# Digital multi-tube vortex mixer

**Who and why**
- Clinical and research labs mix dozens of small tubes one at a time on a single-tube vortexer. They want to mix a whole rack in one run, timed and repeatable.

**Capacity**
- At least 40 tubes of 12 x 75 mm (12 to 12.4 mm across), capped and half full.
- Takes the other racks of our range, with a base of 132 x 242 mm.
- Tubes up to 120 mm long in those racks.

**Mixing**
- Circular stroke between 3 and 4.5 mm, as the lab protocols ask.
- Speed settable from 200 rpm or lower to at least 2,200 rpm with a full rack of 12 x 75 tubes.
- Loads up to 4 kg at 1,000 rpm or more.
- It must not walk or hop on the bench.

**Use**
- One person loads it without tools; no step needs more than 50 N.
- Time and speed are set and read side by side.
- Two sister mixers will later use the same operating panel.

**Space and mass**
- Running: at most 300 mm wide and 550 mm deep, without the mains lead.
- At most 450 mm high, also while loading, to fit under a shelf.
- At most 25 kg.

**Environment and safety**
- Indoor bench, 5 to 40 °C.
- Wiped with mild detergent or 70% ethanol.
- A tube that leaks or breaks must not wet the electrics.
- 100 to 240 V mains through a detachable IEC 60320 C13 lead; safety to IEC 61010-1.

**Business**
- 600 a year.
- Factory cost at most €650, with little money for tooling that only this model uses.

## Design

**What shakes, and how hard**

The stroke may be 3 to 4.5 mm. Force rises in step with it, so I stay below the middle: 3.6 mm, a throw of 1.8 mm. I set the top speed at 2,500 rpm, for some margin over 2,200. There the angular speed is 262 rad/s, and each kilogram that moves pulls with 262² x 0.0018 = 123 N. That figure decides most of the machine.

The first choice is what moves. If the tubes are clamped top and bottom to one moving frame, the frame orbits too. Two 20 mm steel posts and a padded top plate come to more than 3 kg, or about 400 N extra. So only the feet of the tubes orbit, and a padded plate on fixed posts holds their tops still. Each tube then sweeps a cone, which swirls the liquid. The moving part, a tray with its foam, is about 2.0 kg empty and 2.5 kg with a full rack.

Somebody will set full speed with a heavy load. I therefore size the drive for 4.5 kg at 2,500 rpm, though the brief asks for that kind of load only at 1,000 rpm: (2.0 + 4.5) x 123 = 800 N.

**Keeping the motor out of it**

The cheapest drive is a crank on the motor's shaft. But a 30 W motor with an 8 mm shaft takes about 70 N of side load, and even a full rack makes 2.5 x 123 = 308 N. So the crank is a separate steel eccentric in two 6204 bearings, held by an aluminium block on the base. The motor stands beside it and drives it through a 4 mm round belt, so its shaft carries only the belt's pull. The belt runs at diameters of 64 and 96 mm, so 4,000 rpm at the motor gives 2,667 at the crank. The belt is stretched on over fixed centres, so there is no tensioner to pay for.

The common centre of tray and load lies about 134 mm above the bench, and the crank bearing's middle at 83 mm. That leaves 800 N x 51 mm = 41 N m of tilt. A single-row ball bearing would let the tray rock, so the pin carries a double-row 3204. Its holder hangs under a 5 mm aluminium carrier, 140 x 210 mm, which spreads the tilt under the tray's 1.5 mm floor. The upper main bearing sees (800 x 116 - 333 x 57.5) / 31.5 = 2.3 kN, the 333 N being the tray's share of the counterweight's pull.

The pull turns with the crank. It always loads the same side of the inner rings and travels round the outer ones, so only the outer rings are pressed. The inner rings slide on, and the two main ones get bearing retainer.

Something must stop the tray from spinning with its pin. Two more cranks would do it, but each needs bearings and an exactly matched throw. Four natural-rubber columns, 16 mm thick, do it for less and share the weight as well. In each, 47.5 mm of free rubber bends 1.8 mm sideways.

**Staying on the bench**

Without a counterweight, a full rack pulls 308 N at about 110 mm height: 34 N m. The feet stand 91 mm either side of the middle, so a 19 kg machine holds 19 x 9.81 x 0.091 = 17 N m. It would hop. A steel weight on the flywheel, opposite the pin, balances about 2.7 kg, slightly more than the tray with a full rack. It sits lower than the tray, so some rocking remains, about 10 N m by estimate.

An adjustable or self-setting balancer would suit every load, but not the cost aim. The weight is fixed, and a vibration sensor on the main board lowers the speed when a heavy load shakes the base.

The ballast is the base itself, a steel plate 238 x 390 x 15 mm of about 10.5 kg. It also carries everything above the feet, so no separate frame is needed.

**A lid that fits every tube**

The top plate must follow tubes from 75 to 120 mm and get out of the way for loading. On four posts it would have to be lifted off and put down somewhere. I use two, at opposite corners. The plate sinks by its weight until the tubes stop it, and an M6 knob on each post locks it. At 0.8 N m a stud presses with about 0.8 / (0.2 x 0.006) = 670 N, so friction at its tip alone holds some 100 N, against a plate of about 1.8 kg.

The front post is 296 mm long and the rear one 374.5 mm. Raised 120 mm, the plate's foam clears the front post by 8 mm, less about 4 mm of droop, and the plate swings aside round the rear one. A 25 mm washer, screwed on top of the rear post, ends the lift there, so the plate can't come off in the hand. On a 365 mm post it would stop the foam 1.5 mm below the front post's top. The posts are 20 mm stainless bar, each on one M10 screw. A 150 N push on top of the rear post makes 56 N m at its foot. The screw's 25 kN keeps the seat shut up to about 80 N m.

**Foam, spills and controls**

The rack's 132 x 242 mm base sets the tray at 200 x 300 mm. A foam frame with a window 0.5 mm smaller than the rack grips it. The rack has 44 wells. A removable filler closes the matching recess in the upper foam, so short tubes meet a flat face.

Leaks leave the tray at its open corners, beside the rubber columns. Each column stands in a rubber sleeve that leads liquid through the housing and out of the base. A 5 mm rubber ring dams the drive's opening, and the power and main boards stand 10 mm above the base. The housing's holes leave 2 mm round the posts, and mains wires run beside the rear one, so a rubber ring seals each gap. Its 19.5 mm bore grips the 20 mm post, and its underside is stuck to the housing.

The controls go in front, on a face sloped 20°. Beside the 240 mm housing, about 75 mm of panel would break the 300 mm width. Two knobs and two readouts show time and speed together.

**Made 600 at a time**

With little tooling money, most large parts come from flat stock. Base, housing, tray, carrier, plate and console pan are laser-cut, and folded where needed. Posts, eccentric, flywheel, block and holder are turned, with bearing seats finished in one chucking where possible. The foam is routed, so a new rack needs only a new program. Folding asks for one bend radius in each part and relieved corners. The console and its knobs are moulded in ABS: the sister mixers share them, so the moulds pay. That asks for even walls, draft and cored bosses. The clamp knobs are pressed in bakelite round their studs, and the columns in rubber round their inserts; both need small moulds of their own.

I buy the motor, bearings, belt, encoders, key switch, rocker switch, fused inlet, feet and screws.

**Order of assembly**

Flywheel, weight and crank bearing go onto the crank, the crank into the block with its two bearings, and the block onto the base. Motor and belt follow, then posts, feet, rubber columns and sleeves, then the boards. The console is built apart and screwed on. The housing, with switch and inlet fitted, comes down over the posts; its leads are plugged in while it is still raised, and it is closed from below. A rubber ring slides down each post and is stuck to the housing. Carrier, tray, foam, rack and top plate follow, and the washer on the rear post finishes it.

**Check against the brief**

- At least 40 tubes: met, 44.
- Racks of 132 x 242 mm: met.
- Tubes to 120 mm: met, in a rack with a 5 mm floor like this one's. With the filler in, the plate then stands at 300 mm and its clamp at 293 mm; the front post is straight up to 314 mm.
- Stroke: met, 3.6 mm.
- 200 to 2,200 rpm with a full rack: missed near 700 rpm and some way below, else to be tested. The gearing allows 2,667 rpm.
- 4 kg at 1,000 rpm: to be tested. I estimate 12 N m of rocking against 17.
- No walking: to be tested, also with the rack part full.
- Size: met. Running, 246 x 491 x 400 mm, and no higher with the plate raised.
- Mass: met by estimate, 19 to 21 kg.
- Loading without tools: met.
- 50 N by hand: missed with a heavy rack. Pulling out the rack of 12 x 75 tubes should take up to 40 N, about 35 of it the foam's grip. At 4 kg that makes 35 + 4 x 9.81 = 74 N. The foam frame must be changed to grip with 10 N at most, or to let go before the lift. The other steps are to be tested.
- Time and speed side by side: met.
- Shared panel: met, as the console is a unit of its own.
- Spills, cleaning, temperature, mains range and IEC 61010-1: to be tested, but safety is missed as long as the plate can fall. Base and housing are earthed. The tray's open corners lie over the rims of the sleeves' openings, so some drops may land on the housing; each corner still needs a lip that leads them inside.
- C13 lead: met, by a C14 inlet.
- €650, with little tooling for this model alone: not costed. Parts, assembly and the small moulds for clamp knobs and columns must be priced before release. The fixed counterweight, tensioner-free belt, laser-cut sheet and routed foam serve it.

Some weak spots remain. The tray has a twisting resonance near 700 rpm, so tubes should be spread evenly and that speed passed through. A heavy load brings the resonance down. The main board must skip the whole band, to be measured from an empty tray to a 4 kg load, and I must ask the buyer whether the labs can spare those speeds. Heavy loads don't reach full speed. The plate has no spring: once unclamped it needs a hand near each post. If it slips, it falls on fingers or glass. A spring must carry its 1.8 x 9.81 = 18 N; the plate then has to be pressed down onto the tubes. A plain coil round the rear post would push 184 mm from the plate's middle, which tilts the plate with 18 x 0.184 = 3.3 N m. Over the collar's 58 mm that is 57 N at each end, and at a friction of 0.2 the two ends hold 23 N, more than the plate weighs. It could jam, so the spring's place and force must still be worked out. Swung aside, it reaches about 310 mm past the housing on the right.

The model that follows doesn't have the spring, the changed foam frame or the corner lips yet. These and the skipped band must be made and tried, and the buyer's answer in, before release; a no means another way to steady the tray.

design.py (build123d, millimetres) builds the pieces and their assembly, and ends with product, the parts list, where each made piece names the folder of its shop programs. Its other words: bodies: what moves as one, the first standing still; joins: how the copies of a body hold; joints: a tree, each at 0 in the pose drawn; after: joints that move first; holds_by: the pair that keeps a setting, or hand, or load; flexible: thin and springy; stops: copies that meet at the end of a range; loops: pins that close a linkage; couples: gears, screws, belts and cables; followers: pushed along until they touch; springs: their two ends; order: each copy with the way it comes from, and how far; show: about six seconds of the product at work; comes_out: pulls right out; tube: a soft hose that may be pinched shut; prop: only held or worked on; flexes: a piece that bends as the hinge; carries: the load of its use; yearly: how many are made in a year; spec: the ratings, loads, sizes and flows of such a product; harnesses: wires and cables with their ends, holds and runs, cut to length. Part 1 of 2:

FILE: design.py
"""Digital multi-tube vortex mixer: 3.6 mm orbit, 100 to 2500 rpm, 44 tubes."""
from math import asin, atan2, cos, degrees, radians, sin, tan

from build123d import *


SHEET, BEND_R, SHEET_EDGE = 1.5, 1.5, 0.3  # housing and tray
CORNER = SHEET + BEND_R
PITCH = {3: 0.5, 4: 0.7, 5: 0.8, 6: 1, 10: 1.5}
CLEAR = {3: 3.2, 4: 4.5, 5: 5.5, 10: 11}
SINK = 2.24  # ISO 10642 head over thread
UP, DOWN = (Align.CENTER, Align.CENTER, Align.MIN), (Align.CENTER, Align.CENTER, Align.MAX)


def four(x, y, at=(0, 0)):
    return [(at[0] + i * x, at[1] + j * y) for j in (-1, 1) for i in (-1, 1)]


# Base and feet
BASE_W, BASE_L, BASE_T, BASE_R = 238, 390, 15, 3
FOOT_D, FOOT_H, FOOT_STUD = 40, 8, 8
FEET = four(91, 163)
DECK = FOOT_H + BASE_T
POCKET = 2  # milled seats of the posts and the supports
SEAT_Z = DECK - POCKET

# Housing
HOUSING_W, HOUSING_L, HOUSING_H = 240, 392, 62
SEAM, WELD_GAP = 1, 0.2
RETURN, RETURN_RELIEF, CLINCH_HOLE = 19, 52, 5.4
HOUSING_SCREWS = [(x, y) for x in (-109, 109) for y in (-110, 0, 110)]
POST_HOLE, SUPPORT_HOLE = 24, 36
DRIVE_HOLE, DAM_D, DAM_T = 76, 96, 5
SEAL_BORE, SEAL_D, SEAL_T = 19.5, 34, 5  # grips the post, 20 across
NOTCH_W, NOTCH_H = 24, 15
SWITCH_Y, SWITCH_Z, SWITCH_CUT = -170, 42, (19.2, 12.9)  # panel cut-out of a 21 x 15 rocker
INLET_X, INLET_Z, INLET_CUT = 15, 54, (27.5, 31.5)  # fused IEC 60320 C14 inlet
SWITCH_TABS, SWITCH_DEEP, INLET_TABS, INLET_DEEP, SPADE = four(4.5, 3.5), 11, [(7, -6), (-7, -6), (0, 9)], 18, (4.8, 0.8, 7)
EARTH_X, EARTH_Z, BASE_EARTH = -45, 60, (-20, 140)
LUG, TOOTHED, NUT_H, TAB_OFFSET, TAB_H = 0.8, 0.5, 3.2, 8, 12  # ring terminal, lock washer, M4 nut and earth tab
TIE_X, TIE_YS, TIE_Z, TIE_H, BASE_TIE = 50, (160, 45, -100), 58, 4.5, (-72, 35)

# Posts and closing plate
POST_D, POST_CHAMFER, FRONT_POST_L, REAR_POST_L = 20, 3, 296, 374.5
POSTS = [(-67, -171), (67, 171)]
POST_SCREW, POST_THREAD, POST_SEAT_D = 10, 26, POST_D + 0.2  # 25 kN on bare steel keep the seat shut up to 80 N m
TOMMY_D, TOMMY_Z = 5, 50  # cross hole to hold a post by
STOP_D, STOP_T, STOP_THREAD = 25, 1.5, 12  # washer on top of the rear post, which ends the plate's lift
PLATE_W, PLATE_L, PLATE_T, PLATE_R, PLATE_END_R, PLATE_Z = 204, 306, 5, 5, 23, 255
COLLAR_D, COLLAR_L, NECK_D, NECK_L, COLLAR_BORE, EDGE = 40, 36, 33, 19, 23, 0.5
NECK_HOLE = NECK_D + 0.2
LINER_D, LINER_L, LINER_FLANGE_D, LINER_FLANGE_T = COLLAR_BORE + 0.08, 20, 26, 1.5
LINER_BORE = POST_D + 0.4  # takes up the scatter of the welded collars, so that the plate sinks by its weight
BEAD_D, BEAD_L, BEAD_GROOVE_D, BEAD_GROOVE_W, WAIST_D = 23.7, 2, 24, 2.5, 21.5
BEAD_AT = LINER_L - BEAD_L
CLAMP_DOWN = 7  # clamp screw below the plate
STUD_L, STUD_HEAD_D, STUD_HEAD_L, STUD_TIP, STUD_RUNOUT = 20, 10, 22, 0.8, 2
STAR_D, STAR_T, STAR_HUB_D, STAR_HUB_L, LOBES, SCOOP_R, SCOOP_DEEP = 33, 12.5, 15, 11, 5, 12, 3.5
STAR_RECESS, LOBE_R, STAR_TURNS = 14, 3.5, (10, 25)

# Tray, foam and rack
THROW = 1.8  # half the orbit; the tray stands at the left of it
TRAY_W, TRAY_L, TRAY_H, TRAY_Z, TRAY_RELIEF, TRAY_SLANT = 200, 300, 24, 98.5, 3, 20
FOAM_W, FOAM_L, FOAM_T = 199, 299, 25
RACK_W, RACK_L, RACK_T, FOAM_GRIP = 132, 242, 48, 0.5
RECESS, RECESS_R = (RACK_W - FOAM_GRIP, RACK_L - FOAM_GRIP), 4.5
RACK_HOLE, RACK_DEPTH, RACK_LEAD = 12.7, 43, 0.5  # standard hole for 12 x 75 tubes, which are 12 to 12.4 across
RACK_SEAT_D, RACK_SEAT_L = 11.5, 16  # the foot of each well, where the foam grips the tube
COLUMNS, ROWS, COLUMN_PITCH, ROW_PITCH = 5, 9, 24.5, 25.5
WELLS = [(i * COLUMN_PITCH, j * ROW_PITCH) for j in range(-(ROWS // 2), ROWS // 2 + 1)
         for i in range(-(COLUMNS // 2), COLUMNS // 2 + 1) if i or j]  # the middle place is blank
FINGER_D, FINGER_Y = 20, ROW_PITCH / 2  # notches in the filler, between two rows of tubes
TUBE_D, TUBE_L, TUBE_WALL = 12.2, 75, 0.8
FOAM_Z = TRAY_Z + SHEET
RACK_Z = FOAM_Z + FOAM_T
TUBE_Z = RACK_Z + RACK_T - RACK_DEPTH

# Flexible supports
SUPPORTS, SUPPORT_D = four(84, 134), 16
INSERT_FLANGE, INSERT_D, INSERT_L, INSERT_THREAD = 5, 10, 15, 9
SUPPORT_L = TRAY_Z - SEAT_Z - 2 * INSERT_FLANGE
DRAIN_D, DRAIN_WALL, DRAIN_SQUEEZE, OUTLET_D, OUTLET_OFF = 44, 3, 1, 8, 14
DRAIN_L = DECK + HOUSING_H - SHEET - SEAT_Z + DRAIN_SQUEEZE
OUTLETS = [(x, y - OUTLET_OFF * y / abs(y)) for x, y in SUPPORTS]

# Drive
# It is sized for 4.5 kg at 2500 rpm: 800 N and 41 N m on the crank bearing, 2.3 kN on the upper main bearing.
BEARING_BORE, BEARING_D, RING_D, CRANK_W, MAIN_W = 20, 47, 28.6, 20.6, 14  # 3204 on the pin, two 6204 in the block
JOURNAL_D, SEAT_D = BEARING_BORE - 0.02, BEARING_D - 0.02  # g6 and N7: the load turns with the inner rings, so only the outer ones are pressed
GROOVE_D, GROOVE_W, CLIP_T, CLIP_PLAY, SHAFT_END = 19, 1.3, 1.2, 0.2, 3  # DIN 471 20 x 1.2
SEAT_GROOVE_D, SEAT_GROOVE_W, SEAT_CLIP_T = 49.5, 1.85, 1.75  # DIN 472 47 x 1.75
CARRIER_W, CARRIER_L, CARRIER_T, CARRIER_R, CARRIER_SCREWS = 140, 210, 5, 15, four(58, 90)
HOLDER_D, HOLDER_L, HOLDER_LIP_D, HOLDER_SCREWS = 66, 23, 41, four(20, 20)
BLOCK_D, BLOCK_L, SPIGOT_D, BLOCK_THREAD, BLOCK_SCREWS = 80, 45.5, 55, 18, four(24.5, 24.5)
SHOULDER_D, FLANGE_D, FLANGE_T, FLANGE_SCREWS = 26, 48, 4, [(18.5, 0), (0, -18.5), (0, 18.5)]  # the flywheel fits one way only
FLYWHEEL_D, FLYWHEEL_T, FLYWHEEL_GAP, BELT_D, BELT_Z = 100, 12, 1, 4, 65.5
WEIGHT_T, WEIGHT_GAP, WEIGHT_X, WEIGHT_R, WEIGHT_SCREWS = 12, 2.5, 10, 3, [(37, -20), (37, 20)]
PULLEY_D, PULLEY_T, HUB_D, PULLEY_L, SET_SCREW_Z = 68, 7, 18, 15, 11  # 1.5 to 1
MOTOR_D, MOTOR_L, MOTOR_Y, MOTOR_Z, PILOT_D, MOTOR_SCREWS = 60, 30, -89, 55, 22, four(15.5, 15.5)
SHAFT_D, SHAFT_L, SHAFT_FLAT = 8, 22, 3.5
BRACKET_T, BRACKET_W, BRACKET_SPAN, BRACKET_L, BRACKET_HOLES = 3, 60, 78, 126, four(20, 54)
BRACKET_H, PILOT_HOLE = MOTOR_Z - DECK + BRACKET_T, PILOT_D + 0.3
BRACKET_SCREWS = [(y, MOTOR_Y + x) for x, y in BRACKET_HOLES]
BLOCK_Z, CARRIER_Z, PULLEY_Z = FOOT_H + SHAFT_END, TRAY_Z - CARRIER_T, BELT_Z - PULLEY_T / 2
CRANK_Z, FLYWHEEL_Z = CARRIER_Z - CRANK_W, BLOCK_Z + BLOCK_L + FLYWHEEL_GAP
WEIGHT_Z, SPIGOT_L, RECESS_D = FLYWHEEL_Z + FLYWHEEL_T, DECK - BLOCK_Z, FLANGE_D + 0.4
JOURNAL_L, FLANGE_TOP, PIN_L, ECCENTRIC_L = SHAFT_END + BLOCK_L, WEIGHT_Z - FOOT_H, CRANK_W + SHAFT_END, CARRIER_Z + SHAFT_END - FOOT_H
GROOVE_AT, SEAT_GROOVE_AT = SHAFT_END - CLIP_PLAY - CLIP_T, MAIN_W + SEAT_CLIP_T - SEAT_GROOVE_W  # from the end faces
FLYWHEEL_SEAT_D = SHOULDER_D - 0.02

# Console; its face has coordinates of its own, from midway between the knobs
SLOPE, FACE_Y, FACE_Z = 20, -260.5, 29.5
FACE = Pos(0, FACE_Y, FACE_Z) * Rot(SLOPE, 0, 0)
CONSOLE_W, CONSOLE_FRONT, CONSOLE_PEAK, CONSOLE_BACK, CONSOLE_BOTTOM = 166, -291, -206.5, -197, 6
LEDGE_Z, PEAK_LEAN, CONSOLE_R, ROOT_R, BOW_R, WALL, DRAFT = 41.5, 25, 2.5, 0.7, 860, 2.5, 1
COVE_R = WALL / 2  # inside corners between the walls
OVERLAY_W, OVERLAY_FRONT, OVERLAY_BACK, OVERLAY_T, OVERLAY_GAP = 152, -28.5, 50, 0.25, 0.3
WINDOW_W, WINDOW_L, WINDOW_V, PANE_LAP, PANE_T = 126, 19, 36.5, 2, 1
KNOBS, KNOB_D, KNOB_TOP_D, KNOB_H, KNOB_LIFT, KNOB_WALL = [(-38, 0), (38, 0)], 36.5, 32.5, 14, 1.5, 2
SLEEVE_L, SLEEVE_WALL, SLEEVE_GRIP, SLEEVE_SLIT = 6, 1.1, 0.12, 1.4
KEY, KEY_D, KEY_HOLE, KEY_TRAVEL = (0, 12), 10, 18, 0.25  # pressed through the closed overlay
ENCODER_H, ENCODER_BUSH_D, ENCODER_SHAFT_D, ENCODER_FLAT = 6.5, 7, 6, 4.5  # 6 mm flatted shaft
ENCODER_LUG, LUG_SLOT = 5.6, (2.8, 1.5)
KNOB_HOLE = ENCODER_BUSH_D + 1
PANE = (WINDOW_W + 2 * PANE_LAP, WINDOW_L + 2 * PANE_LAP)
BOSS_D, PILOT, BOSS_WELL, BOSS_GRIP = 6.5, 2.3, 4.4, 10  # for 2.9 tapping screws
PAN_W, PAN_T, PAN_R, PAN_FRONT, PAN_TONGUE_W, PAN_BACK = 159, 2, 2, -288, 112, -175
PAN_SCREWS = [(x, -187) for x in (-45, -15, 15, 45)]
TAB_W, TAB_L, TAB_HOLE, TAB_ROOTS, TAB_SLIT = 16, 17, 10, (-278, -228), 2
TAB_X = PAN_W / 2 - TAB_W / 2
TABS = [(x, y) for y in TAB_ROOTS for x in (-TAB_X, TAB_X)]
TAB_SEATS = [Pos(*root, FOOT_H + PAN_R) * Rot(SLOPE, 0, 0) * Pos(0, TAB_HOLE, -PAN_R) for root in TABS]

# Inside the bought key switch and encoders
KEY_DOME, ENCODER_DOME = (7, 0.06, 0.24), (10, 0.09, 0.3)  # across, thickness, rise
ENCODER_TRAVEL, DOME_Z, DOME_LEDGE, ROOM_PLAY, PIP_D = 0.5, 1, 0.4, 0.1, 2
DISC_D, DISC_Z, KEY_DISC_T, WHEEL_T = 7, 2.5, 1, 3  # the key's flange and the encoder's detent wheel
DETENTS, DETENT_ROOT_D = 20, 6.2
LEAF_L, LEAF_W, LEAF_T, LEAF_SPAN, LEAF_X, LEAF_ROOM, LEAF_NOSE_R, LEAF_PRELOAD = 11, 2.5, 0.2, 9.5, 4.5, 10.5, 0.75, 0.2

# Inside the bought rocker switch
ROCKER_SWING, POLES, STEM_D, STEM_L, STEM_BORE, PLUNGER_D, PLUNGER_SHANK = 24, (-3, 3), 3.8, 6, 2.6, 2.5, 4.25
SPRING_WIRE, SPRING_D, SPRING_FREE, SPRING_FITTED, SPRING_RATE = 0.3, 2.4, 5.8, 4, 1.45
SWITCH_FLOOR, RIDGE_DOWN, RIDGE_SLOPE, BLADE_T, BLADE_END, CONTACT_DOWN, CONTACT_GAP = 10, 7.5, 20, 1.5, 6, 6.2, 1.5
NOSE_REACH = (RIDGE_DOWN * cos(radians(RIDGE_SLOPE)) - PLUNGER_D / 2) / cos(radians(RIDGE_SLOPE + ROCKER_SWING / 2))
CONTACT_X = NOSE_REACH * sin(radians(ROCKER_SWING / 2)) + PLUNGER_D / 2
STEMS = [Pos(0, y) * Rot(0, -ROCKER_SWING / 2, 0) for y in POLES]
NOSES = [stem * Pos(0, 0, -NOSE_REACH) for stem in STEMS]

# Boards
PCB, STANDOFF, STANDOFF_THREAD = 1.6, 10, 8
BOARD_Z = DECK + STANDOFF
POWER_AT, POWER_SIZE, POWER_HOLES = (0, 86), (124, 76), four(57, 33)
MAIN_AT, MAIN_SIZE, MAIN_HOLES = (0, -153), (60, 100), four(25, 45)
DISPLAY_SIZE, DISPLAY_V, DISPLAY_DEPTH, DISPLAY_HOLES = (124, 58), 19, 10.5, [(-56, 18), (-19, 2), (19, 2), (56, 18)]
STANDOFFS = [(POWER_AT[0] + x, POWER_AT[1] + y) for x, y in POWER_HOLES] + [(MAIN_AT[0] + y, MAIN_AT[1] - x) for x, y in MAIN_HOLES]

# Patterns of holes
BASE_SINKS = [(POST_SCREW, POSTS), (5, BLOCK_SCREWS), (4, HOUSING_SCREWS)]
BASE_THREADS = [(6, FEET), (5, SUPPORTS + BRACKET_SCREWS), (4, PAN_SCREWS + [BASE_EARTH])]
TOP_HOLES = [(POST_HOLE, POSTS), (SUPPORT_HOLE, SUPPORTS), (DRIVE_HOLE, [(0, 0)])]


def drill_depth(thread, depth):
    return depth + 3 * PITCH[thread]


def blind_hole(d, depth, thread=0):
    """A hole from z = 0 downward that ends in the drill's point; with a thread, depth is that of the thread."""
    r = (d - PITCH[d] if thread else d) / 2
    full = drill_depth(d, depth) if thread else depth
    step = [(d / 2, -depth), (r, -depth)] if thread else []
    return turned([(0, 0), (d / 2, 0), *step, (r, -full), (0, -full - r / tan(radians(59)))])


def turned(profile):
    """The solid of (radius, z) points about z."""
    with BuildPart(mode=Mode.PRIVATE) as part:
        with BuildSketch(Plane.XZ):
            Polygon(*profile, align=None)
        revolve(axis=Axis.Z)
    return part.part


def base_blank():
    with BuildSketch(mode=Mode.PRIVATE) as blank:
        RectangleRounded(BASE_W, BASE_L, BASE_R)
        Circle(SPIGOT_D / 2 + 0.25, mode=Mode.SUBTRACT)
    return blank.sketch


def make_base():
    """Thick plate, which is the ballast too."""
    with BuildPart() as base:
        with BuildSketch():
            add(base_blank())
        extrude(amount=BASE_T)
        chamfer(base.edges().filter_by(Plane.XY), EDGE)
        for d, places in ((POST_SEAT_D, POSTS), (DRAIN_D, SUPPORTS)):
            with Locations(*[(x, y, BASE_T) for x, y in places]):
                Hole(d / 2, POCKET)
        with Locations(*OUTLETS):
            Hole(OUTLET_D / 2)
        for thread, places in BASE_SINKS:
            with Locations(*[Pos(x, y) * Rot(180, 0, 0) for x, y in places]):
                CounterSinkHole(CLEAR[thread] / 2, SINK * thread / 2, counter_sink_angle=90)
        for thread, places in BASE_THREADS:
            with Locations(*places):
                Hole(thread / 2)
        standoff_hole = blind_hole(3, STANDOFF_THREAD, thread=True)
        with Locations(*[(x, y, BASE_T) for x, y in STANDOFFS]):
            add(standoff_hole, mode=Mode.SUBTRACT)
    return base.part


def make_housing():
    """Folded box whose long walls turn in at the bottom. Its corners are welded and dressed, with no bead drawn"""
    with BuildPart() as housing:
        with BuildSketch(Plane.XZ):
            RectangleRounded(HOUSING_W, HOUSING_H, CORNER, align=(Align.CENTER, Align.MIN))
            offset(amount=-SHEET, mode=Mode.SUBTRACT)
            Rectangle(HOUSING_W - 2 * RETURN, 2 * CORNER, mode=Mode.SUBTRACT)
        extrude(amount=HOUSING_L / 2 - CORNER, both=True)
        with BuildSketch(Plane.YZ):
            with Locations((0, HOUSING_H)):
                RectangleRounded(HOUSING_L, HOUSING_H, CORNER, align=(Align.CENTER, Align.MAX))
            offset(amount=-SHEET, mode=Mode.SUBTRACT)
            Rectangle(HOUSING_L, 2 * (HOUSING_H - CORNER), mode=Mode.SUBTRACT)
        extrude(amount=HOUSING_W / 2 - CORNER, both=True)
        with Locations(*[(side * (HOUSING_W - SHEET) / 2, 0, CORNER) for side in (-1, 1)]):
            Box(SHEET, HOUSING_L - 2 * (SHEET + WELD_GAP), HOUSING_H - 2 * CORNER, align=UP)
        with BuildSketch(Plane.XZ.offset(HOUSING_L / 2), Plane.XZ.offset(SHEET - HOUSING_L / 2)) as end:
            with Locations((0, SEAM)):
                Rectangle(HOUSING_W, HOUSING_H - CORNER - SEAM, align=(Align.CENTER, Align.MIN))
            fillet(end.vertices().group_by(Axis.Y)[0], CORNER)
        extrude(amount=-SHEET)
        ends = housing.edges().group_by(Axis.Y)
        chamfer((ends[0] + ends[-1]).filter_by_position(Axis.Z, 0, HOUSING_H - 2 * CORNER), SHEET_EDGE)
        with Locations((0, 0, HOUSING_H)):
            for d, places in TOP_HOLES:
                with Locations(*places):
                    CounterSinkHole(d / 2, d / 2 + SHEET_EDGE, CORNER, counter_sink_angle=90)
        with Locations(*HOUSING_SCREWS):
            Hole(CLINCH_HOLE / 2, CORNER)
        with Locations(*SUPPORTS):
            Hole(RETURN_RELIEF / 2, CORNER)
        with Locations((HOUSING_W / 2, SWITCH_Y, SWITCH_Z - DECK)):
            Box(2 * CORNER, *SWITCH_CUT, mode=Mode.SUBTRACT)
        with Locations((INLET_X, HOUSING_L / 2, INLET_Z - DECK)):
            Box(INLET_CUT[0], 2 * CORNER, INLET_CUT[1], mode=Mode.SUBTRACT)
        with Locations((0, -HOUSING_L / 2, 0)):
            Box(NOTCH_W, 2 * CORNER, NOTCH_H, align=UP, mode=Mode.SUBTRACT)
        with Locations(Pos(EARTH_X, HOUSING_L / 2, EARTH_Z - DECK) * Rot(90, 0, 0)):
            Hole(2, CORNER)
    return housing.part


def make_splash_ring():
    """Self-adhesive dam round the drive's opening"""
    with BuildPart() as dam:
        Cylinder(DAM_D / 2, DAM_T, align=UP)
        Hole(DRIVE_HOLE / 2)
    return dam.part


def make_post_seal():
    """Self-adhesive ring that closes the housing's gap round a post"""
    with BuildPart() as seal:
        Cylinder(SEAL_D / 2, SEAL_T, align=UP)
        Hole(SEAL_BORE / 2)
    return seal.part


def make_drain_sleeve():
    """Squeezed between base and housing round a support: it leads spills past the electrics and out through the base"""
    with BuildPart() as sleeve:
        Cylinder(DRAIN_D / 2, DRAIN_L, align=UP)
        Hole(DRAIN_D / 2 - DRAIN_WALL)
    return sleeve.part


def make_post(length, stopped=False):
    thread = blind_hole(POST_SCREW, POST_THREAD, thread=True)
    stop_thread = blind_hole(5, STOP_THREAD, thread=True)
    with BuildPart() as post:
        Cylinder(POST_D / 2, length, align=UP)
        chamfer(post.edges().sort_by(Axis.Z)[-1], POST_CHAMFER)
        add(thread, rotation=(180, 0, 0), mode=Mode.SUBTRACT)
        with Locations(Pos(0, 0, TOMMY_Z) * Rot(90, 0, 0)):
            Hole(TOMMY_D / 2)
        if stopped:
            with Locations((0, 0, length)):
                add(stop_thread, mode=Mode.SUBTRACT)
    return post.part


def make_front_post():
    return make_post(FRONT_POST_L)


def make_rear_post():
    """The long post, with a thread on top for the plate's stop."""
    return make_post(REAR_POST_L, stopped=True)


def plate_blank():
    with BuildSketch(mode=Mode.PRIVATE) as blank:
        rounds = [(c, PLATE_R) for c in four(PLATE_W / 2 - PLATE_R, PLATE_L / 2 - PLATE_R)] + [(c, PLATE_END_R) for c in POSTS]
        rounds.sort(key=lambda round_: atan2(round_[0][1], round_[0][0]))
        tangents = []
        for (a, ra), (b, rb) in zip(rounds, rounds[1:] + rounds[:1]):
            run = Vector(b) - Vector(a)
            lean = (ra - rb) / run.length
            out = run.normalized() * lean + run.normalized().rotate(Axis.Z, -90) * (1 - lean ** 2) ** 0.5
            tangents += [Vector(a) + out * ra, Vector(b) + out * rb]
        with BuildLine():
            for k, (_, r) in enumerate(rounds):
                RadiusArc(tangents[2 * k - 1], tangents[2 * k], -r)
                Line(tangents[2 * k], tangents[2 * k + 1])
        make_face()
        with Locations(*POSTS):
            Circle(NECK_HOLE / 2, mode=Mode.SUBTRACT)
    return blank.sketch


def make_closing_plate():
    with BuildPart() as plate:
        with BuildSketch():
            add(plate_blank())
        extrude(amount=PLATE_T)
        chamfer([edge for side in plate.faces().filter_by(Plane.XY) for edge in side.outer_wire().edges()], EDGE)
    return plate.part


def make_collar():
    """Its shoulder, at z = 0, is TIG welded under the plate."""
    with BuildPart() as collar:
        Cylinder(COLLAR_D / 2, COLLAR_L, align=DOWN)
        Cylinder(NECK_D / 2, NECK_L, align=UP)
        rims = collar.edges().filter_by(GeomType.CIRCLE).sort_by(Axis.Z)
        chamfer([rims[0], rims[-1]], EDGE)
        Hole(WAIST_D / 2)
        with Locations(Pos(0, 0, NECK_L), Pos(0, 0, -COLLAR_L) * Rot(180, 0, 0)):
            Cylinder(COLLAR_BORE / 2, BEAD_AT, align=DOWN, mode=Mode.SUBTRACT)
            with Locations((0, 0, -BEAD_AT)):
                Cylinder(BEAD_GROOVE_D / 2, BEAD_GROOVE_W, align=DOWN, mode=Mode.SUBTRACT)
        with Locations(Pos(COLLAR_D / 2, 0, -CLAMP_DOWN) * Rot(0, 90, 0)):
            Hole(3, COLLAR_D / 2)
    return collar.part


def make_liner():
    """Its bead snaps into the collar's groove."""
    with BuildPart() as liner:
        Cylinder(LINER_D / 2, BEAD_AT, align=DOWN)
        with Locations((0, 0, -BEAD_AT)):
            Cylinder(BEAD_D / 2, EDGE, align=DOWN)
        with Locations((0, 0, -LINER_L)):
            Cone(BEAD_D / 2 - EDGE, BEAD_D / 2, BEAD_L - EDGE, align=UP)
        Cylinder(LINER_FLANGE_D / 2, LINER_FLANGE_T, align=UP)
        Hole(LINER_BORE / 2)
    return liner.part


def make_clamp_stud():
    """M6, with a knurled head that the knob is moulded on."""
    with BuildPart() as stud:
        Cylinder(3, STUD_L, align=DOWN)
        chamfer(stud.edges().sort_by(Axis.Z)[0], STUD_TIP)
        Cylinder(STUD_HEAD_D / 2, STUD_HEAD_L, align=UP)
    return stud.part


def make_clamp_knob():
    with BuildPart() as knob:
        for z, inset in ((STAR_HUB_L, 0), (STAR_HUB_L + STAR_T, STAR_T * tan(radians(1.5 * DRAFT)))):
            with BuildSketch(Plane.XY.offset(z)) as star:
                Circle(STAR_D / 2 - inset)
                with PolarLocations(STAR_D / 2 - SCOOP_DEEP + SCOOP_R, LOBES):
                    Circle(SCOOP_R + inset, mode=Mode.SUBTRACT)
                fillet(star.vertices(), LOBE_R - inset)
        loft(ruled=True)
        fillet(knob.faces().sort_by(Axis.Z)[-1].edges(), 1)
        Cone(STAR_HUB_D / 2 - 0.3, STAR_HUB_D / 2, STAR_HUB_L, align=UP)
        fillet(knob.edges().sort_by(Axis.Z)[0], 1)
        Hole(STUD_HEAD_D / 2)
        with Locations((0, 0, STUD_HEAD_L)):
            Cone(STAR_RECESS / 2 - 0.5, STAR_RECESS / 2, STAR_HUB_L + STAR_T - STUD_HEAD_L, align=UP, mode=Mode.SUBTRACT)
    return knob.part


def make_tray():
    with BuildPart() as tray:
        for plane, across, along in ((Plane.XZ, TRAY_W, TRAY_L), (Plane.YZ, TRAY_L, TRAY_W)):
            end = along / 2 - CORNER - TRAY_RELIEF
            with BuildSketch(plane):
                RectangleRounded(across, 2 * TRAY_H, CORNER, align=(Align.CENTER, Align.MIN))
                offset(amount=-SHEET, mode=Mode.SUBTRACT)
                Rectangle(across, 2 * CORNER, mode=Mode.INTERSECT)
            extrude(amount=end, both=True)
            wall = plane.rotated((0, 0, 90))
            with BuildSketch(wall.offset(across / 2 - SHEET), wall.offset(-across / 2)):
                Polygon((-end, CORNER), (end, CORNER), (end - TRAY_SLANT, TRAY_H), (TRAY_SLANT - end, TRAY_H), align=None)
            extrude(amount=SHEET)
        rims = tray.edges().filter_by_position(Axis.Z, 2 * CORNER, 2 * TRAY_H)
        chamfer(rims.filter_by(lambda edge: edge.length > CORNER), SHEET_EDGE)
        Box(TRAY_W - 2 * CORNER, TRAY_L - 2 * CORNER, SHEET, align=UP)
        with Locations(*four(TRAY_W / 2 - CORNER, TRAY_L / 2 - CORNER)):
            Hole(TRAY_RELIEF, SHEET)
        for thread, places in ((5, SUPPORTS), (4, HOLDER_SCREWS + CARRIER_SCREWS)):
            with Locations(*places):
                Hole(CLEAR[thread] / 2)
    return tray.part


def make_tray_carrier():
    """Spreads the drive's moment under the tray's floor, and caps the crank bearing"""
    with BuildPart() as carrier:
        with BuildSketch():
            RectangleRounded(CARRIER_W, CARRIER_L, CARRIER_R)
        extrude(amount=CARRIER_T)
        for d, places in ((HOLDER_LIP_D, [(0, 0)]), (CLEAR[4], HOLDER_SCREWS), (CLINCH_HOLE, CARRIER_SCREWS)):
            with Locations(*places):
                Hole(d / 2)
    return carrier.part


def make_foam_pad():
    with BuildPart() as pad:
        Box(FOAM_W, FOAM_L, FOAM_T, align=UP)
    return pad.part


def make_foam_frame():
    """Second layer of each foam support; its window grips the rack or the filler."""
    with BuildPart() as frame:
        with BuildSketch():
            Rectangle(FOAM_W, FOAM_L)
            RectangleRounded(*RECESS, RECESS_R, mode=Mode.SUBTRACT)
        extrude(amount=FOAM_T)
    return frame.part


def make_foam_filler():
    """Fills the upper recess, for short tubes. A second one, for the lower recess when the rack is out, is packed loose"""
    with BuildPart() as filler:
        Box(RACK_W, RACK_L, FOAM_T, align=UP)
        with Locations((-RACK_W / 2, FINGER_Y), (RACK_W / 2, FINGER_Y)):
            Hole(FINGER_D / 2)
    return filler.part


def make_rack():
    with BuildPart() as rack:
        Box(RACK_W, RACK_L, RACK_T, align=UP)
        with Locations(*[(x, y, RACK_T) for x, y in WELLS]):
            CounterSinkHole(RACK_HOLE / 2, RACK_HOLE / 2 + RACK_LEAD, RACK_DEPTH - RACK_SEAT_L, counter_sink_angle=90)
            Hole(RACK_SEAT_D / 2, RACK_DEPTH)
    return rack.part


def make_flexible_support():
    """Rubber column, bonded to an insert at each end."""
    with BuildPart() as support:
        Cylinder(SUPPORT_D / 2, SUPPORT_L)
        with Locations((0, 0, -SUPPORT_L / 2), (0, 0, SUPPORT_L / 2)):
            Hole(INSERT_D / 2, INSERT_L - INSERT_FLANGE)
    return support.part


def make_support_insert():
    """Its hexagon takes a spanner, so that no torque goes through the rubber."""
    thread = blind_hole(5, INSERT_THREAD, thread=True)
    with BuildPart() as insert:
        with BuildSketch():
            RegularPolygon(SUPPORT_D / 2, 6, major_radius=False)
        extrude(amount=-INSERT_FLANGE)
        Cylinder(INSERT_D / 2, INSERT_L, align=DOWN)
        add(thread, mode=Mode.SUBTRACT)
    return insert.part


def make_motor_bracket():
    t, high = BRACKET_T, BRACKET_H
    with BuildPart() as bracket:
        with BuildSketch(Plane.YZ):
            with BuildLine():
                leg = BRACKET_SPAN / 2 - t / 2
                FilletPolyline((-BRACKET_L / 2, t / 2), (-leg, t / 2), (-leg, high - t / 2), (leg, high - t / 2), (leg, t / 2), (BRACKET_L / 2, t / 2), radius=1.5 * t)
            trace(line_width=t)
        extrude(amount=BRACKET_W / 2, both=True)
        for d, places in ((PILOT_HOLE, [(0, 0)]), (CLEAR[4], MOTOR_SCREWS), (CLEAR[5], BRACKET_HOLES)):
            with Locations(*places):
                Hole(d / 2)
    return bracket.part


def make_bearing_block():
    """Carries the eccentric in two bearings, each pressed against a circlip; its spigot reaches down into the base."""
    thread = blind_hole(5, BLOCK_THREAD, thread=True)
    with BuildPart() as block:
        Cylinder(SPIGOT_D / 2, SPIGOT_L, align=UP)
        with Locations((0, 0, SPIGOT_L)):
            Cylinder(BLOCK_D / 2, BLOCK_L - SPIGOT_L, align=UP)
        Hole(SEAT_D / 2)
        ends = block.edges().filter_by(GeomType.CIRCLE).group_by(Axis.Z)
        chamfer(ends[0] + ends[-1], EDGE)
        with Locations((0, 0, SEAT_GROOVE_AT), (0, 0, BLOCK_L - SEAT_GROOVE_AT - SEAT_GROOVE_W)):
            Cylinder(SEAT_GROOVE_D / 2, SEAT_GROOVE_W, align=UP, mode=Mode.SUBTRACT)
        with Locations(*[(x, y, SPIGOT_L) for x, y in BLOCK_SCREWS]):
            add(thread, rotation=(180, 0, 0), mode=Mode.SUBTRACT)
    return block.part


def make_eccentric():
    """Journal, flange for the flywheel and crank pin in one piece."""
    with BuildPart() as eccentric:
        Cylinder(JOURNAL_D / 2, JOURNAL_L, align=UP)
        with Locations((0, 0, FLANGE_TOP)):
            Cylinder(FLYWHEEL_SEAT_D / 2, FLANGE_TOP - JOURNAL_L, align=DOWN)
            Cylinder(FLANGE_D / 2, FLANGE_T, align=DOWN)
            with Locations(*FLANGE_SCREWS):
                CounterSinkHole(CLEAR[4] / 2, SINK * 4 / 2, FLANGE_T, counter_sink_angle=90)
        with Locations((-THROW, 0, FLANGE_TOP)):
            Cylinder(SHOULDER_D / 2, CRANK_Z - WEIGHT_Z, align=UP)
            Cylinder(JOURNAL_D / 2, ECCENTRIC_L - FLANGE_TOP, align=UP)
        ends = eccentric.edges().group_by(Axis.Z)
        chamfer(ends[0] + ends[-1], EDGE)
        with BuildSketch(Pos(0, 0, GROOVE_AT), Pos(-THROW, 0, ECCENTRIC_L - GROOVE_AT - GROOVE_W)):
            Circle(SHOULDER_D / 2)
            Circle(GROOVE_D / 2, mode=Mode.SUBTRACT)
        extrude(amount=GROOVE_W, mode=Mode.SUBTRACT)
    return eccentric.part


def belt_groove(d):
    """Round groove, as deep as the belt is thick, in a rim of diameter d."""
    with BuildPart(mode=Mode.PRIVATE) as groove:
        with BuildSketch(Plane.XZ):
            with Locations((d / 2, 0)):
                SlotOverall(2 * BELT_D, BELT_D)
        revolve(axis=Axis.Z)
    return groove.part


def make_flywheel():
    """The eccentric's pulley, which carries the counterweight."""
    groove = belt_groove(FLYWHEEL_D)
    with BuildPart() as flywheel:
        Cylinder(FLYWHEEL_D / 2, FLYWHEEL_T, align=UP)
        Hole(SHOULDER_D / 2)
        with Locations((0, 0, FLYWHEEL_T)):
            Hole(RECESS_D / 2, FLANGE_T)
        chamfer(flywheel.edges().filter_by(GeomType.CIRCLE).group_by(SortBy.RADIUS)[0].sort_by(Axis.Z)[-1], EDGE)
        with Locations((0, 0, BELT_Z - FLYWHEEL_Z)):
            add(groove, mode=Mode.SUBTRACT)
        with Locations(*FLANGE_SCREWS, *WEIGHT_SCREWS):
            Hole(2)
    return flywheel.part


def make_motor_pulley():
    groove = belt_groove(PULLEY_D)
    with BuildPart() as pulley:
        Cylinder(PULLEY_D / 2, PULLEY_T, align=UP)
        Cylinder(HUB_D / 2, PULLEY_L, align=UP)
        Hole(SHAFT_D / 2)
        with Locations((0, 0, PULLEY_T / 2)):
            add(groove, mode=Mode.SUBTRACT)
        with Locations(Pos(HUB_D / 2, 0, SET_SCREW_Z) * Rot(0, 90, 0)):
            Hole(2, HUB_D / 2)
    return pulley.part


def make_counterweight():
    """Runs beside the crank bearing, as high as the housing allows. It balances the tray and a full rack.
    With over 1 kg of samples the vibration sensor lowers the speed, to 1300 rpm at 4.5 kg."""
    with BuildPart() as weight:
        with BuildSketch() as outline:
            Circle(FLYWHEEL_D / 2)
            with Locations((-THROW, 0)):
                Circle(HOLDER_D / 2 + WEIGHT_GAP, mode=Mode.SUBTRACT)
            with Locations((WEIGHT_X, 0)):
                Rectangle(FLYWHEEL_D, FLYWHEEL_D, align=(Align.MAX, Align.CENTER), mode=Mode.SUBTRACT)
            fillet(outline.vertices().group_by(Axis.X)[0], WEIGHT_R)
        extrude(amount=WEIGHT_T)
        with Locations(*[(x, y, WEIGHT_T) for x, y in WEIGHT_SCREWS]):
            CounterSinkHole(CLEAR[4] / 2, SINK * 4 / 2, counter_sink_angle=90)
    return weight.part


def make_bearing_holder():
    """The crank bearing is pressed down onto its lip, and shut in by the tray carrier."""
    with BuildPart() as holder:
        Cylinder(HOLDER_D / 2, HOLDER_L, align=DOWN)
        Hole(HOLDER_LIP_D / 2)
        Hole(SEAT_D / 2, CRANK_W)
        chamfer(holder.edges().group_by(Axis.Z)[-1], EDGE)
        with Locations(*HOLDER_SCREWS):
            Hole(2)
    return holder.part


def in_face(plane):
    """A plane of the product in the coordinates of the console's face."""
    return Plane(FACE.inverse() * plane.location)


def console_form(inside=False):
    """The console's outer form, or the room in it, which runs out past the open bottom and back."""
    wall, past = (WALL, 5) if inside else (0, 0)
    nose, peak = [(y, FACE_Z + (y - FACE_Y) * tan(radians(SLOPE))) for y in (CONSOLE_FRONT - 10, CONSOLE_PEAK)]
    step = (CONSOLE_PEAK + (peak[1] - LEDGE_Z) * tan(radians(PEAK_LEAN)), LEDGE_Z)
    with BuildPart(mode=Mode.PRIVATE) as form:
        with BuildSketch(in_face(Plane.YZ)) as section:
            Polygon((nose[0], -20), (CONSOLE_BACK + 20, -20), (CONSOLE_BACK + 20, LEDGE_Z), step, peak, nose, align=None)
            fillet(section.vertices().sort_by_distance(step)[0], COVE_R)
            if inside:
                offset(amount=-wall, kind=Kind.INTERSECTION)
        extrude(amount=CONSOLE_W, both=True)
        with BuildSketch(Plane.XZ):
            Trapezoid(CONSOLE_W - 2 * wall + 200 * tan(radians(DRAFT)), 200, 90 - DRAFT)
        extrude(amount=CONSOLE_W, both=True, mode=Mode.INTERSECT)
        with BuildSketch(in_face(Plane.XY)):
            with Locations((0, CONSOLE_FRONT + BOW_R)):
                Circle(BOW_R - wall)
        extrude(amount=CONSOLE_W, both=True, mode=Mode.INTERSECT)
        if inside:
            fillet(form.edges(), COVE_R)
        else:
            face, front = form.faces().sort_by(Axis.Z)[-1], form.faces().sort_by(Axis.Y)[0]
            fillet(face.edges() + front.edges().sort_by(Axis.X)[::3], CONSOLE_R)
        split(bisect_by=in_face(Plane.XY.offset(CONSOLE_BOTTOM - past)))
        split(bisect_by=in_face(Plane.XZ.offset(-CONSOLE_BACK - past)))
    return form.part


def pan_bosses():
    """Where the console's long bosses meet the pan's tabs."""
    return [(FACE.inverse() * seat).position for seat in TAB_SEATS]


def boss_wells():
    """The pan bosses are cored from the face, under the overlay"""
    return [Pos(p.X, p.Y) * turned([(0, 0), (0, p.Z + BOSS_GRIP), (BOSS_WELL / 2 - 0.25, p.Z + BOSS_GRIP), (BOSS_WELL / 2, 0)]) for p in pan_bosses()]


def overlay_outline(gap=0):
    """Its front edge follows the console's bow."""
    with BuildSketch(mode=Mode.PRIVATE) as outline:
        with Locations((0, OVERLAY_BACK + gap)):
            Rectangle(OVERLAY_W + 2 * gap, OVERLAY_W, align=(Align.CENTER, Align.MAX))
        with Locations((0, OVERLAY_FRONT + BOW_R)):
            Circle(BOW_R + gap, mode=Mode.INTERSECT)
        fillet(outline.vertices(), 1)
    return outline.sketch


def make_console():
    """Shell that is drawn from its mould square to the face."""
    outside, room, wells = console_form(), console_form(inside=True), boss_wells()
    with BuildPart() as console:
        add(outside)
        add(room, mode=Mode.SUBTRACT)
        for x, y, z in [(*p, -DISPLAY_DEPTH) for p in DISPLAY_HOLES] + [tuple(p) for p in pan_bosses()]:
            with BuildSketch(Plane.XY.offset(z)):
                with Locations((x, y)):
                    Circle(BOSS_D / 2)
            extrude(amount=-z - WALL / 2, taper=-DRAFT * 0.75)
            with Locations((x, y, z)):
                Cone(PILOT / 2 + 0.06, PILOT / 2 - 0.06, min(BOSS_GRIP, -z - WALL + 0.6), align=UP, mode=Mode.SUBTRACT)
        roots = console.edges().filter_by(GeomType.CIRCLE).filter_by_position(Axis.Z, -WALL - 0.01, -WALL + 0.01)
        fillet([e for e in roots if BOSS_D / 2 < e.radius < BOSS_D], ROOT_R)
        add(wells, mode=Mode.SUBTRACT)
        with BuildSketch():
            add(overlay_outline(OVERLAY_GAP))
        extrude(amount=-OVERLAY_T, mode=Mode.SUBTRACT)
        with Locations((0, WINDOW_V)):
            Box(PANE[0] + 2 * OVERLAY_GAP, PANE[1] + 2 * OVERLAY_GAP, OVERLAY_T + PANE_T, align=DOWN, mode=Mode.SUBTRACT)
            Box(WINDOW_W - PANE_LAP, WINDOW_L - PANE_LAP, WALL, align=DOWN, mode=Mode.SUBTRACT)
        for d, places in ((KNOB_HOLE, KNOBS), (KEY_HOLE, [KEY])):
            with Locations(*places):
                Hole(d / 2, WALL)
    return console.part


def make_overlay():
    with BuildPart() as overlay:
        with BuildSketch():
            add(overlay_outline())
            with Locations((0, WINDOW_V)):
                Rectangle(WINDOW_W, WINDOW_L, mode=Mode.SUBTRACT)
            with Locations(*KNOBS):
                Circle(KNOB_HOLE / 2, mode=Mode.SUBTRACT)
        extrude(amount=OVERLAY_T)
    return overlay.part


def make_display_window():
    """Smoked contrast filter over the readouts."""
    with BuildPart() as pane:
        with BuildSketch():
            RectangleRounded(*PANE, 1)
        extrude(amount=PANE_T)
    return pane.part


def make_console_pan():
    """Closes the console from below and carries it on the base; four tabs lie parallel to the face"""
    with BuildPart() as pan:
        with BuildSketch(Plane.XY.offset(FOOT_H)):
            add(pan_floor())
        extrude(amount=-PAN_T)
        for (x, y), seat in zip(TABS, TAB_SEATS):
            with BuildSketch(Plane.XZ.offset(-y)):
                with Locations((x, FOOT_H)):
                    Rectangle(TAB_W, PAN_T, align=(Align.CENTER, Align.MAX))
            revolve(axis=Axis((x, y, FOOT_H + PAN_R), (1, 0, 0)), revolution_arc=SLOPE)
            with Locations(seat):
                with Locations((0, TAB_L / 2 - TAB_HOLE)):
                    Box(TAB_W, TAB_L, PAN_T, align=DOWN)
                Hole(CLEAR[3] / 2, PAN_T)
    return pan.part


def pan_floor():
    """The pan's flat part, with a gap where each tab rises."""
    with BuildSketch(mode=Mode.PRIVATE) as floor:
        for wide, back in ((PAN_W, CONSOLE_BACK), (PAN_TONGUE_W, PAN_BACK)):
            with Locations((0, back)):
                RectangleRounded(wide, PAN_W, 2, align=(Align.CENTER, Align.MAX))
        with Locations((0, PAN_FRONT + BOW_R)):
            Circle(BOW_R, mode=Mode.INTERSECT)
        for side in (-1, 1):
            with Locations(*[(side * (TAB_X - TAB_SLIT / 2), y) for y in TAB_ROOTS]):
                Rectangle(TAB_W + TAB_SLIT, TAB_L + 2 * TAB_SLIT, align=(Align.CENTER, Align.MIN), mode=Mode.SUBTRACT)
            with Locations(*[(side * (TAB_X - TAB_W / 2 - TAB_SLIT / 2), y) for y in TAB_ROOTS]):
                Circle(TAB_SLIT / 2, mode=Mode.SUBTRACT)
        with Locations(*PAN_SCREWS):
            Circle(CLEAR[4] / 2, mode=Mode.SUBTRACT)
    return floor.sketch


def flatted(d, across):
    """Section of a shaft with a flat toward +x."""
    with BuildSketch(mode=Mode.PRIVATE) as section:
        Circle(d / 2)
        with Locations((across - d / 2, 0)):
            Rectangle(d, d, align=(Align.MIN, Align.CENTER), mode=Mode.SUBTRACT)
    return section.sketch


def make_control_knob():
    """A thin split sleeve springs onto the encoder's flatted shaft"""
    socket, ceiling = flatted(ENCODER_SHAFT_D - SLEEVE_GRIP, ENCODER_FLAT - SLEEVE_GRIP), Plane.XY.offset(KNOB_H - KNOB_WALL)
    with BuildPart() as knob:
        Cone(KNOB_D / 2, KNOB_TOP_D / 2, KNOB_H, align=UP)
        fillet(knob.edges().sort_by(Axis.Z)[-1], 1)
        with Locations((0, 0, KNOB_H)):
            Hole(KNOB_TOP_D / 2 - 1.5, 0.2)
        Cone(KNOB_D / 2 - KNOB_WALL, KNOB_TOP_D / 2 - KNOB_WALL + 0.3, KNOB_H - KNOB_WALL, align=UP, mode=Mode.SUBTRACT)
        fillet(knob.edges().filter_by_position(Axis.Z, ceiling.origin.Z - 0.1, ceiling.origin.Z + 0.1), KNOB_WALL / 2)
        with BuildSketch(ceiling):
            add(socket)
            offset(amount=SLEEVE_WALL)
        extrude(amount=-SLEEVE_L, taper=0.6 * DRAFT)
        fillet(knob.faces().filter_by(Plane.XY).sort_by_distance(ceiling.origin + (KNOB_D / 4, 0, 0))[0].inner_wires().edges(), KNOB_WALL / 4)
        with BuildSketch(ceiling):
            add(socket)
        extrude(amount=-KNOB_H, mode=Mode.SUBTRACT)
        with BuildSketch(Plane.YZ):
            with Locations((0, ceiling.origin.Z - 1)):
                Trapezoid(SLEEVE_SLIT, SLEEVE_L, 90 - DRAFT, align=(Align.CENTER, Align.MAX))
        extrude(amount=-ENCODER_SHAFT_D, mode=Mode.SUBTRACT)
    return knob.part


def make_board(size, holes, centre=(0, 0)):
    with BuildPart() as board:
        with BuildSketch():
            with Locations(centre):
                Rectangle(*size)
            with Locations(*holes):
                Circle(CLEAR[3] / 2, mode=Mode.SUBTRACT)
        extrude(amount=PCB)
    return board.part


def make_power_board():
    return make_board(POWER_SIZE, POWER_HOLES)


def make_main_board():
    return make_board(MAIN_SIZE, MAIN_HOLES)


def make_display_board():
    with BuildPart() as board:
        add(make_board(DISPLAY_SIZE, DISPLAY_HOLES, (0, DISPLAY_V)))
        with BuildSketch():
            with Locations(*KNOBS), Locations((0, -ENCODER_LUG), (0, ENCODER_LUG)):
                SlotOverall(*LUG_SLOT)
        extrude(amount=PCB, mode=Mode.SUBTRACT)
    return board.part


# Bought parts

def screw(d, length, head_d, head_h, top_d):
    return turned([(0, -length), (d / 2, -length), (d / 2, 0), (head_d / 2, 0), (head_d / 2, head_h / 3), (top_d / 2, head_h), (0, head_h)])


def button_screw(d, length):
    return screw(d, length, 1.9 * d, 0.55 * d, 0.8 * d)


def sunk_screw(d, length):
    return turned([(0, -length), (d / 2, -length), (d / 2, (d - SINK * d) / 2), (SINK * d / 2, 0), (0, 0)])


def ring(bore, d, high):
    return turned([(bore / 2, 0), (d / 2, 0), (d / 2, high), (bore / 2, high)])


def circlip(bore, d, high):
    with BuildPart() as clip:
        add(ring(bore, d, high))
        Box(d, 2, high, align=(Align.MIN, Align.CENTER, Align.MIN), mode=Mode.SUBTRACT)
    return clip.part


def set_screw(d, length):
    return turned([(0, 0), (d / 2, 0), (d / 2, 0.5 - length), (d / 2 - 0.5, -length), (0, -length)])


def hex_nut(d, flats, high, stud=0):
    with BuildPart() as nut:
        with BuildSketch():
            RegularPolygon(flats / 2, 6, major_radius=False)
            Circle(d / 2, mode=Mode.SUBTRACT)
        extrude(amount=high)
        if stud:
            with Locations((0, 0, 2)):
                Cylinder(d / 2, stud + 2, align=DOWN)
    return nut.part


def make_foot():
    return turned([(0, -5), (8, -5.5), (FOOT_D / 2 - 2, -FOOT_H), (FOOT_D / 2, -FOOT_H), (FOOT_D / 2, 1 - FOOT_H), (12, -3), (11, 0), (3, 0), (3, FOOT_STUD), (0, FOOT_STUD)])


def make_tube():
    with BuildPart() as tube:
        for r, mode in ((TUBE_D / 2, Mode.ADD), (TUBE_D / 2 - TUBE_WALL, Mode.SUBTRACT)):
            with Locations((0, 0, TUBE_D / 2)):
                Sphere(r, mode=mode)
                Cylinder(r, TUBE_L - TUBE_D / 2, align=UP, mode=mode)
    return tube.part


def make_motor():
    with BuildPart() as motor:
        Cylinder(MOTOR_D / 2, MOTOR_L, align=DOWN)
        Cylinder(PILOT_D / 2, 2, align=UP)
        Hole(SHAFT_D / 2 + 0.02, MOTOR_L - 5)
        with Locations(*MOTOR_SCREWS):
            Hole(2, 8)
    return motor.part


def make_motor_shaft():
    section = flatted(SHAFT_D - 0.02, SHAFT_D / 2 + SHAFT_FLAT - 0.01)
    with BuildPart() as shaft:
        with Locations((0, 0, PULLEY_Z - MOTOR_Z)):
            Cylinder(SHAFT_D / 2 - 0.01, PULLEY_Z - MOTOR_Z + MOTOR_L - 5, align=DOWN)
        with BuildSketch(Plane.XY.offset(SHAFT_L)):
            add(section)
        extrude(amount=PULLEY_Z - MOTOR_Z - SHAFT_L)
    return shaft.part


def make_belt():
    """As it lies round both wheels, stretched by 7%."""
    large, small = (FLYWHEEL_D - BELT_D) / 2, (PULLEY_D - BELT_D) / 2
    lean = asin((large - small) / MOTOR_Y)
    a, b, c, e = [(side * r * cos(lean), y + r * sin(lean)) for side, r, y in ((1, large, 0), (-1, large, 0), (-1, small, MOTOR_Y), (1, small, MOTOR_Y))]
    with BuildPart() as belt:
        with BuildLine() as path:
            ThreePointArc(a, (0, large), b)
            Line(b, c)
            ThreePointArc(c, (0, MOTOR_Y - small), e)
            Line(e, a)
        with BuildSketch(Plane(path.wire() @ 0, z_dir=path.wire() % 0)):
            Circle(BELT_D / 2)
        sweep(path=path.wire())
    return belt.part

def make_dome(d, t, rise):
    """Snap dome, standing on its rim."""
    r = (d ** 2 / 4 + rise ** 2) / (2 * rise)
    with BuildPart() as dome:
        with BuildSketch(Plane.XZ):
            with Locations((0, rise - r)):
                Circle(r + t)
                Circle(r, mode=Mode.SUBTRACT)
            Rectangle(d / 2, 2 * rise, align=Align.MIN, mode=Mode.INTERSECT)
        revolve(axis=Axis.Z)
    return dome.part


def dome_top(dome):
    _, t, rise = dome
    return DOME_Z + rise + t


def dome_room(dome, travel, disc_t):
    """The dome's rim lies on a ledge, and its middle lands on the contact in the floor; it returns the disc to the ceiling."""
    d, _, rise = dome
    floor, ceiling = DOME_Z + rise - travel, DISC_Z + disc_t
    ledge, wall = d / 2 - DOME_LEDGE, d / 2 + ROOM_PLAY
    return turned([(0, floor), (ledge - DOME_LEDGE, floor), (ledge, DOME_Z), (wall, DOME_Z), (wall, ceiling), (0, ceiling)])


def make_encoder():
    room = dome_room(ENCODER_DOME, ENCODER_TRAVEL, WHEEL_T)
    with BuildPart() as encoder:
        Box(12, 12, ENCODER_H, align=UP)
        Cylinder(ENCODER_BUSH_D / 2, ENCODER_H + 5, align=UP)
        with Locations((0, 0, ENCODER_H + 5)):
            Hole(ENCODER_SHAFT_D / 2 + 0.02, 9.5)
        add(room, mode=Mode.SUBTRACT)
        with Locations((0, 0, DISC_Z)):  # the detent spring stands on this floor, with its ends against two shoulders
            Box(LEAF_ROOM, LEAF_SPAN, WHEEL_T, align=UP, mode=Mode.SUBTRACT)
            Box(2 * LEAF_X + LEAF_T, LEAF_L + ROOM_PLAY, LEAF_W + ROOM_PLAY, align=UP, mode=Mode.SUBTRACT)
    return encoder.part


def make_encoder_shaft():
    """With its detent wheel, and a pip that stands on the dome."""
    section, end = flatted(ENCODER_SHAFT_D, ENCODER_FLAT), DISPLAY_DEPTH + KNOB_LIFT + KNOB_H - KNOB_WALL
    with BuildPart() as shaft:
        with Locations((0, 0, DISC_Z)):
            Cylinder(ENCODER_SHAFT_D / 2, end - 10 - DISC_Z, align=UP)
            Cylinder(PIP_D / 2, DISC_Z - dome_top(ENCODER_DOME), align=DOWN)
        with BuildSketch(Plane.XY.offset(DISC_Z)):
            Polygon(*[Vector(d / 2, 0).rotate(Axis.Z, k * 180 / DETENTS) for k, d in enumerate((DETENT_ROOT_D, DISC_D) * DETENTS)], align=None)
        extrude(amount=WHEEL_T)
        with BuildSketch(Plane.XY.offset(end)):
            add(section)
        extrude(amount=-10)
    return shaft.part


def make_detent_spring():
    """Leaf whose nose clicks into the wheel's notches."""
    half = radians(180 / DETENTS)
    flank = atan2(DISC_D * cos(half) - DETENT_ROOT_D, DISC_D * sin(half))
    leg = LEAF_X + LEAF_PRELOAD - DETENT_ROOT_D / 2 - LEAF_NOSE_R / cos(flank)
    with BuildPart() as leaf:
        with BuildSketch():
            with Locations((LEAF_X, 0)):
                Rectangle(LEAF_T, LEAF_L)
                SlotCenterToCenter(2 * leg, 2 * LEAF_NOSE_R)
                SlotCenterToCenter(2 * leg, 2 * (LEAF_NOSE_R - LEAF_T), mode=Mode.SUBTRACT)
            Rectangle(2 * LEAF_X + LEAF_T, LEAF_L, mode=Mode.INTERSECT)
        extrude(amount=LEAF_W)
    return leaf.part


def make_key_switch():
    room = dome_room(KEY_DOME, KEY_TRAVEL, KEY_DISC_T)
    with BuildPart() as switch:
        Box(10, 10, 6, align=UP)
        with Locations((0, 0, 6)):
            Hole(2.53, 4)
        add(room, mode=Mode.SUBTRACT)
    return switch.part


def make_key():
    """With its flange, and a pip that stands on the dome."""
    top, pip, flange = DISPLAY_DEPTH - OVERLAY_T, dome_top(KEY_DOME), DISC_Z + KEY_DISC_T
    return turned([(0, pip), (PIP_D / 2, pip), (PIP_D / 2, DISC_Z), (DISC_D / 2, DISC_Z), (DISC_D / 2, flange), (2.5, flange),
                   (2.5, 7), (KEY_D / 2, 7), (KEY_D / 2, top - 0.5), (KEY_D / 2 - 0.5, top), (0, top)])


def make_switch():
    with BuildPart() as switch:
        Box(21, 15, 2, align=UP)
        chamfer(switch.edges().group_by(Axis.Z)[-1], 0.6)
        Box(SWITCH_CUT[0] - 0.2, SWITCH_CUT[1] - 0.2, SWITCH_DEEP, align=DOWN)
        with Locations((0, 0, -SHEET)):
            Box(SWITCH_CUT[0] + 1, 5, 2, align=DOWN)  # snap wings
        with Locations(*[(*p, -SWITCH_DEEP) for p in SWITCH_TABS]):
            Box(*SPADE, align=DOWN)
        with Locations((0, 0, -SWITCH_DEEP)):
            Box(SWITCH_CUT[0] - 2, 0.8, SPADE[2], align=DOWN)  # barrier between the poles
        with Locations((0, 0, 2)):
            Box(17, 10.4, 2 + SWITCH_FLOOR, align=DOWN, mode=Mode.SUBTRACT)
        with Locations(*[((CONTACT_X + BLADE_END) / 2, y, -SWITCH_FLOOR) for y in POLES]):
            Box(BLADE_END - CONTACT_X, BLADE_T, SWITCH_FLOOR - CONTACT_DOWN, align=UP)  # fixed contacts: the inner ends of the supply's spades, drawn in one with the body
        with Locations(Rot(90, 0, 0)):
            Hole(1.03, 6)
    return switch.part


def make_rocker():
    """Drawn switched on."""
    with BuildPart() as rocker:
        with BuildSketch(Plane.XZ):
            Polygon((-7.8, 2.2), (-7.5, -2), (7.5, -2), (6.6, 5.2), (0, 2.6), align=None)
        extrude(amount=5, both=True)
        Cylinder(1, 11.8, rotation=(90, 0, 0))
        with Locations(*STEMS):
            Cylinder(STEM_D / 2, STEM_L, align=DOWN)
        with Locations(*NOSES):
            Cylinder(STEM_BORE / 2, PLUNGER_SHANK + SPRING_FITTED, align=UP, mode=Mode.SUBTRACT)
    return rocker.part
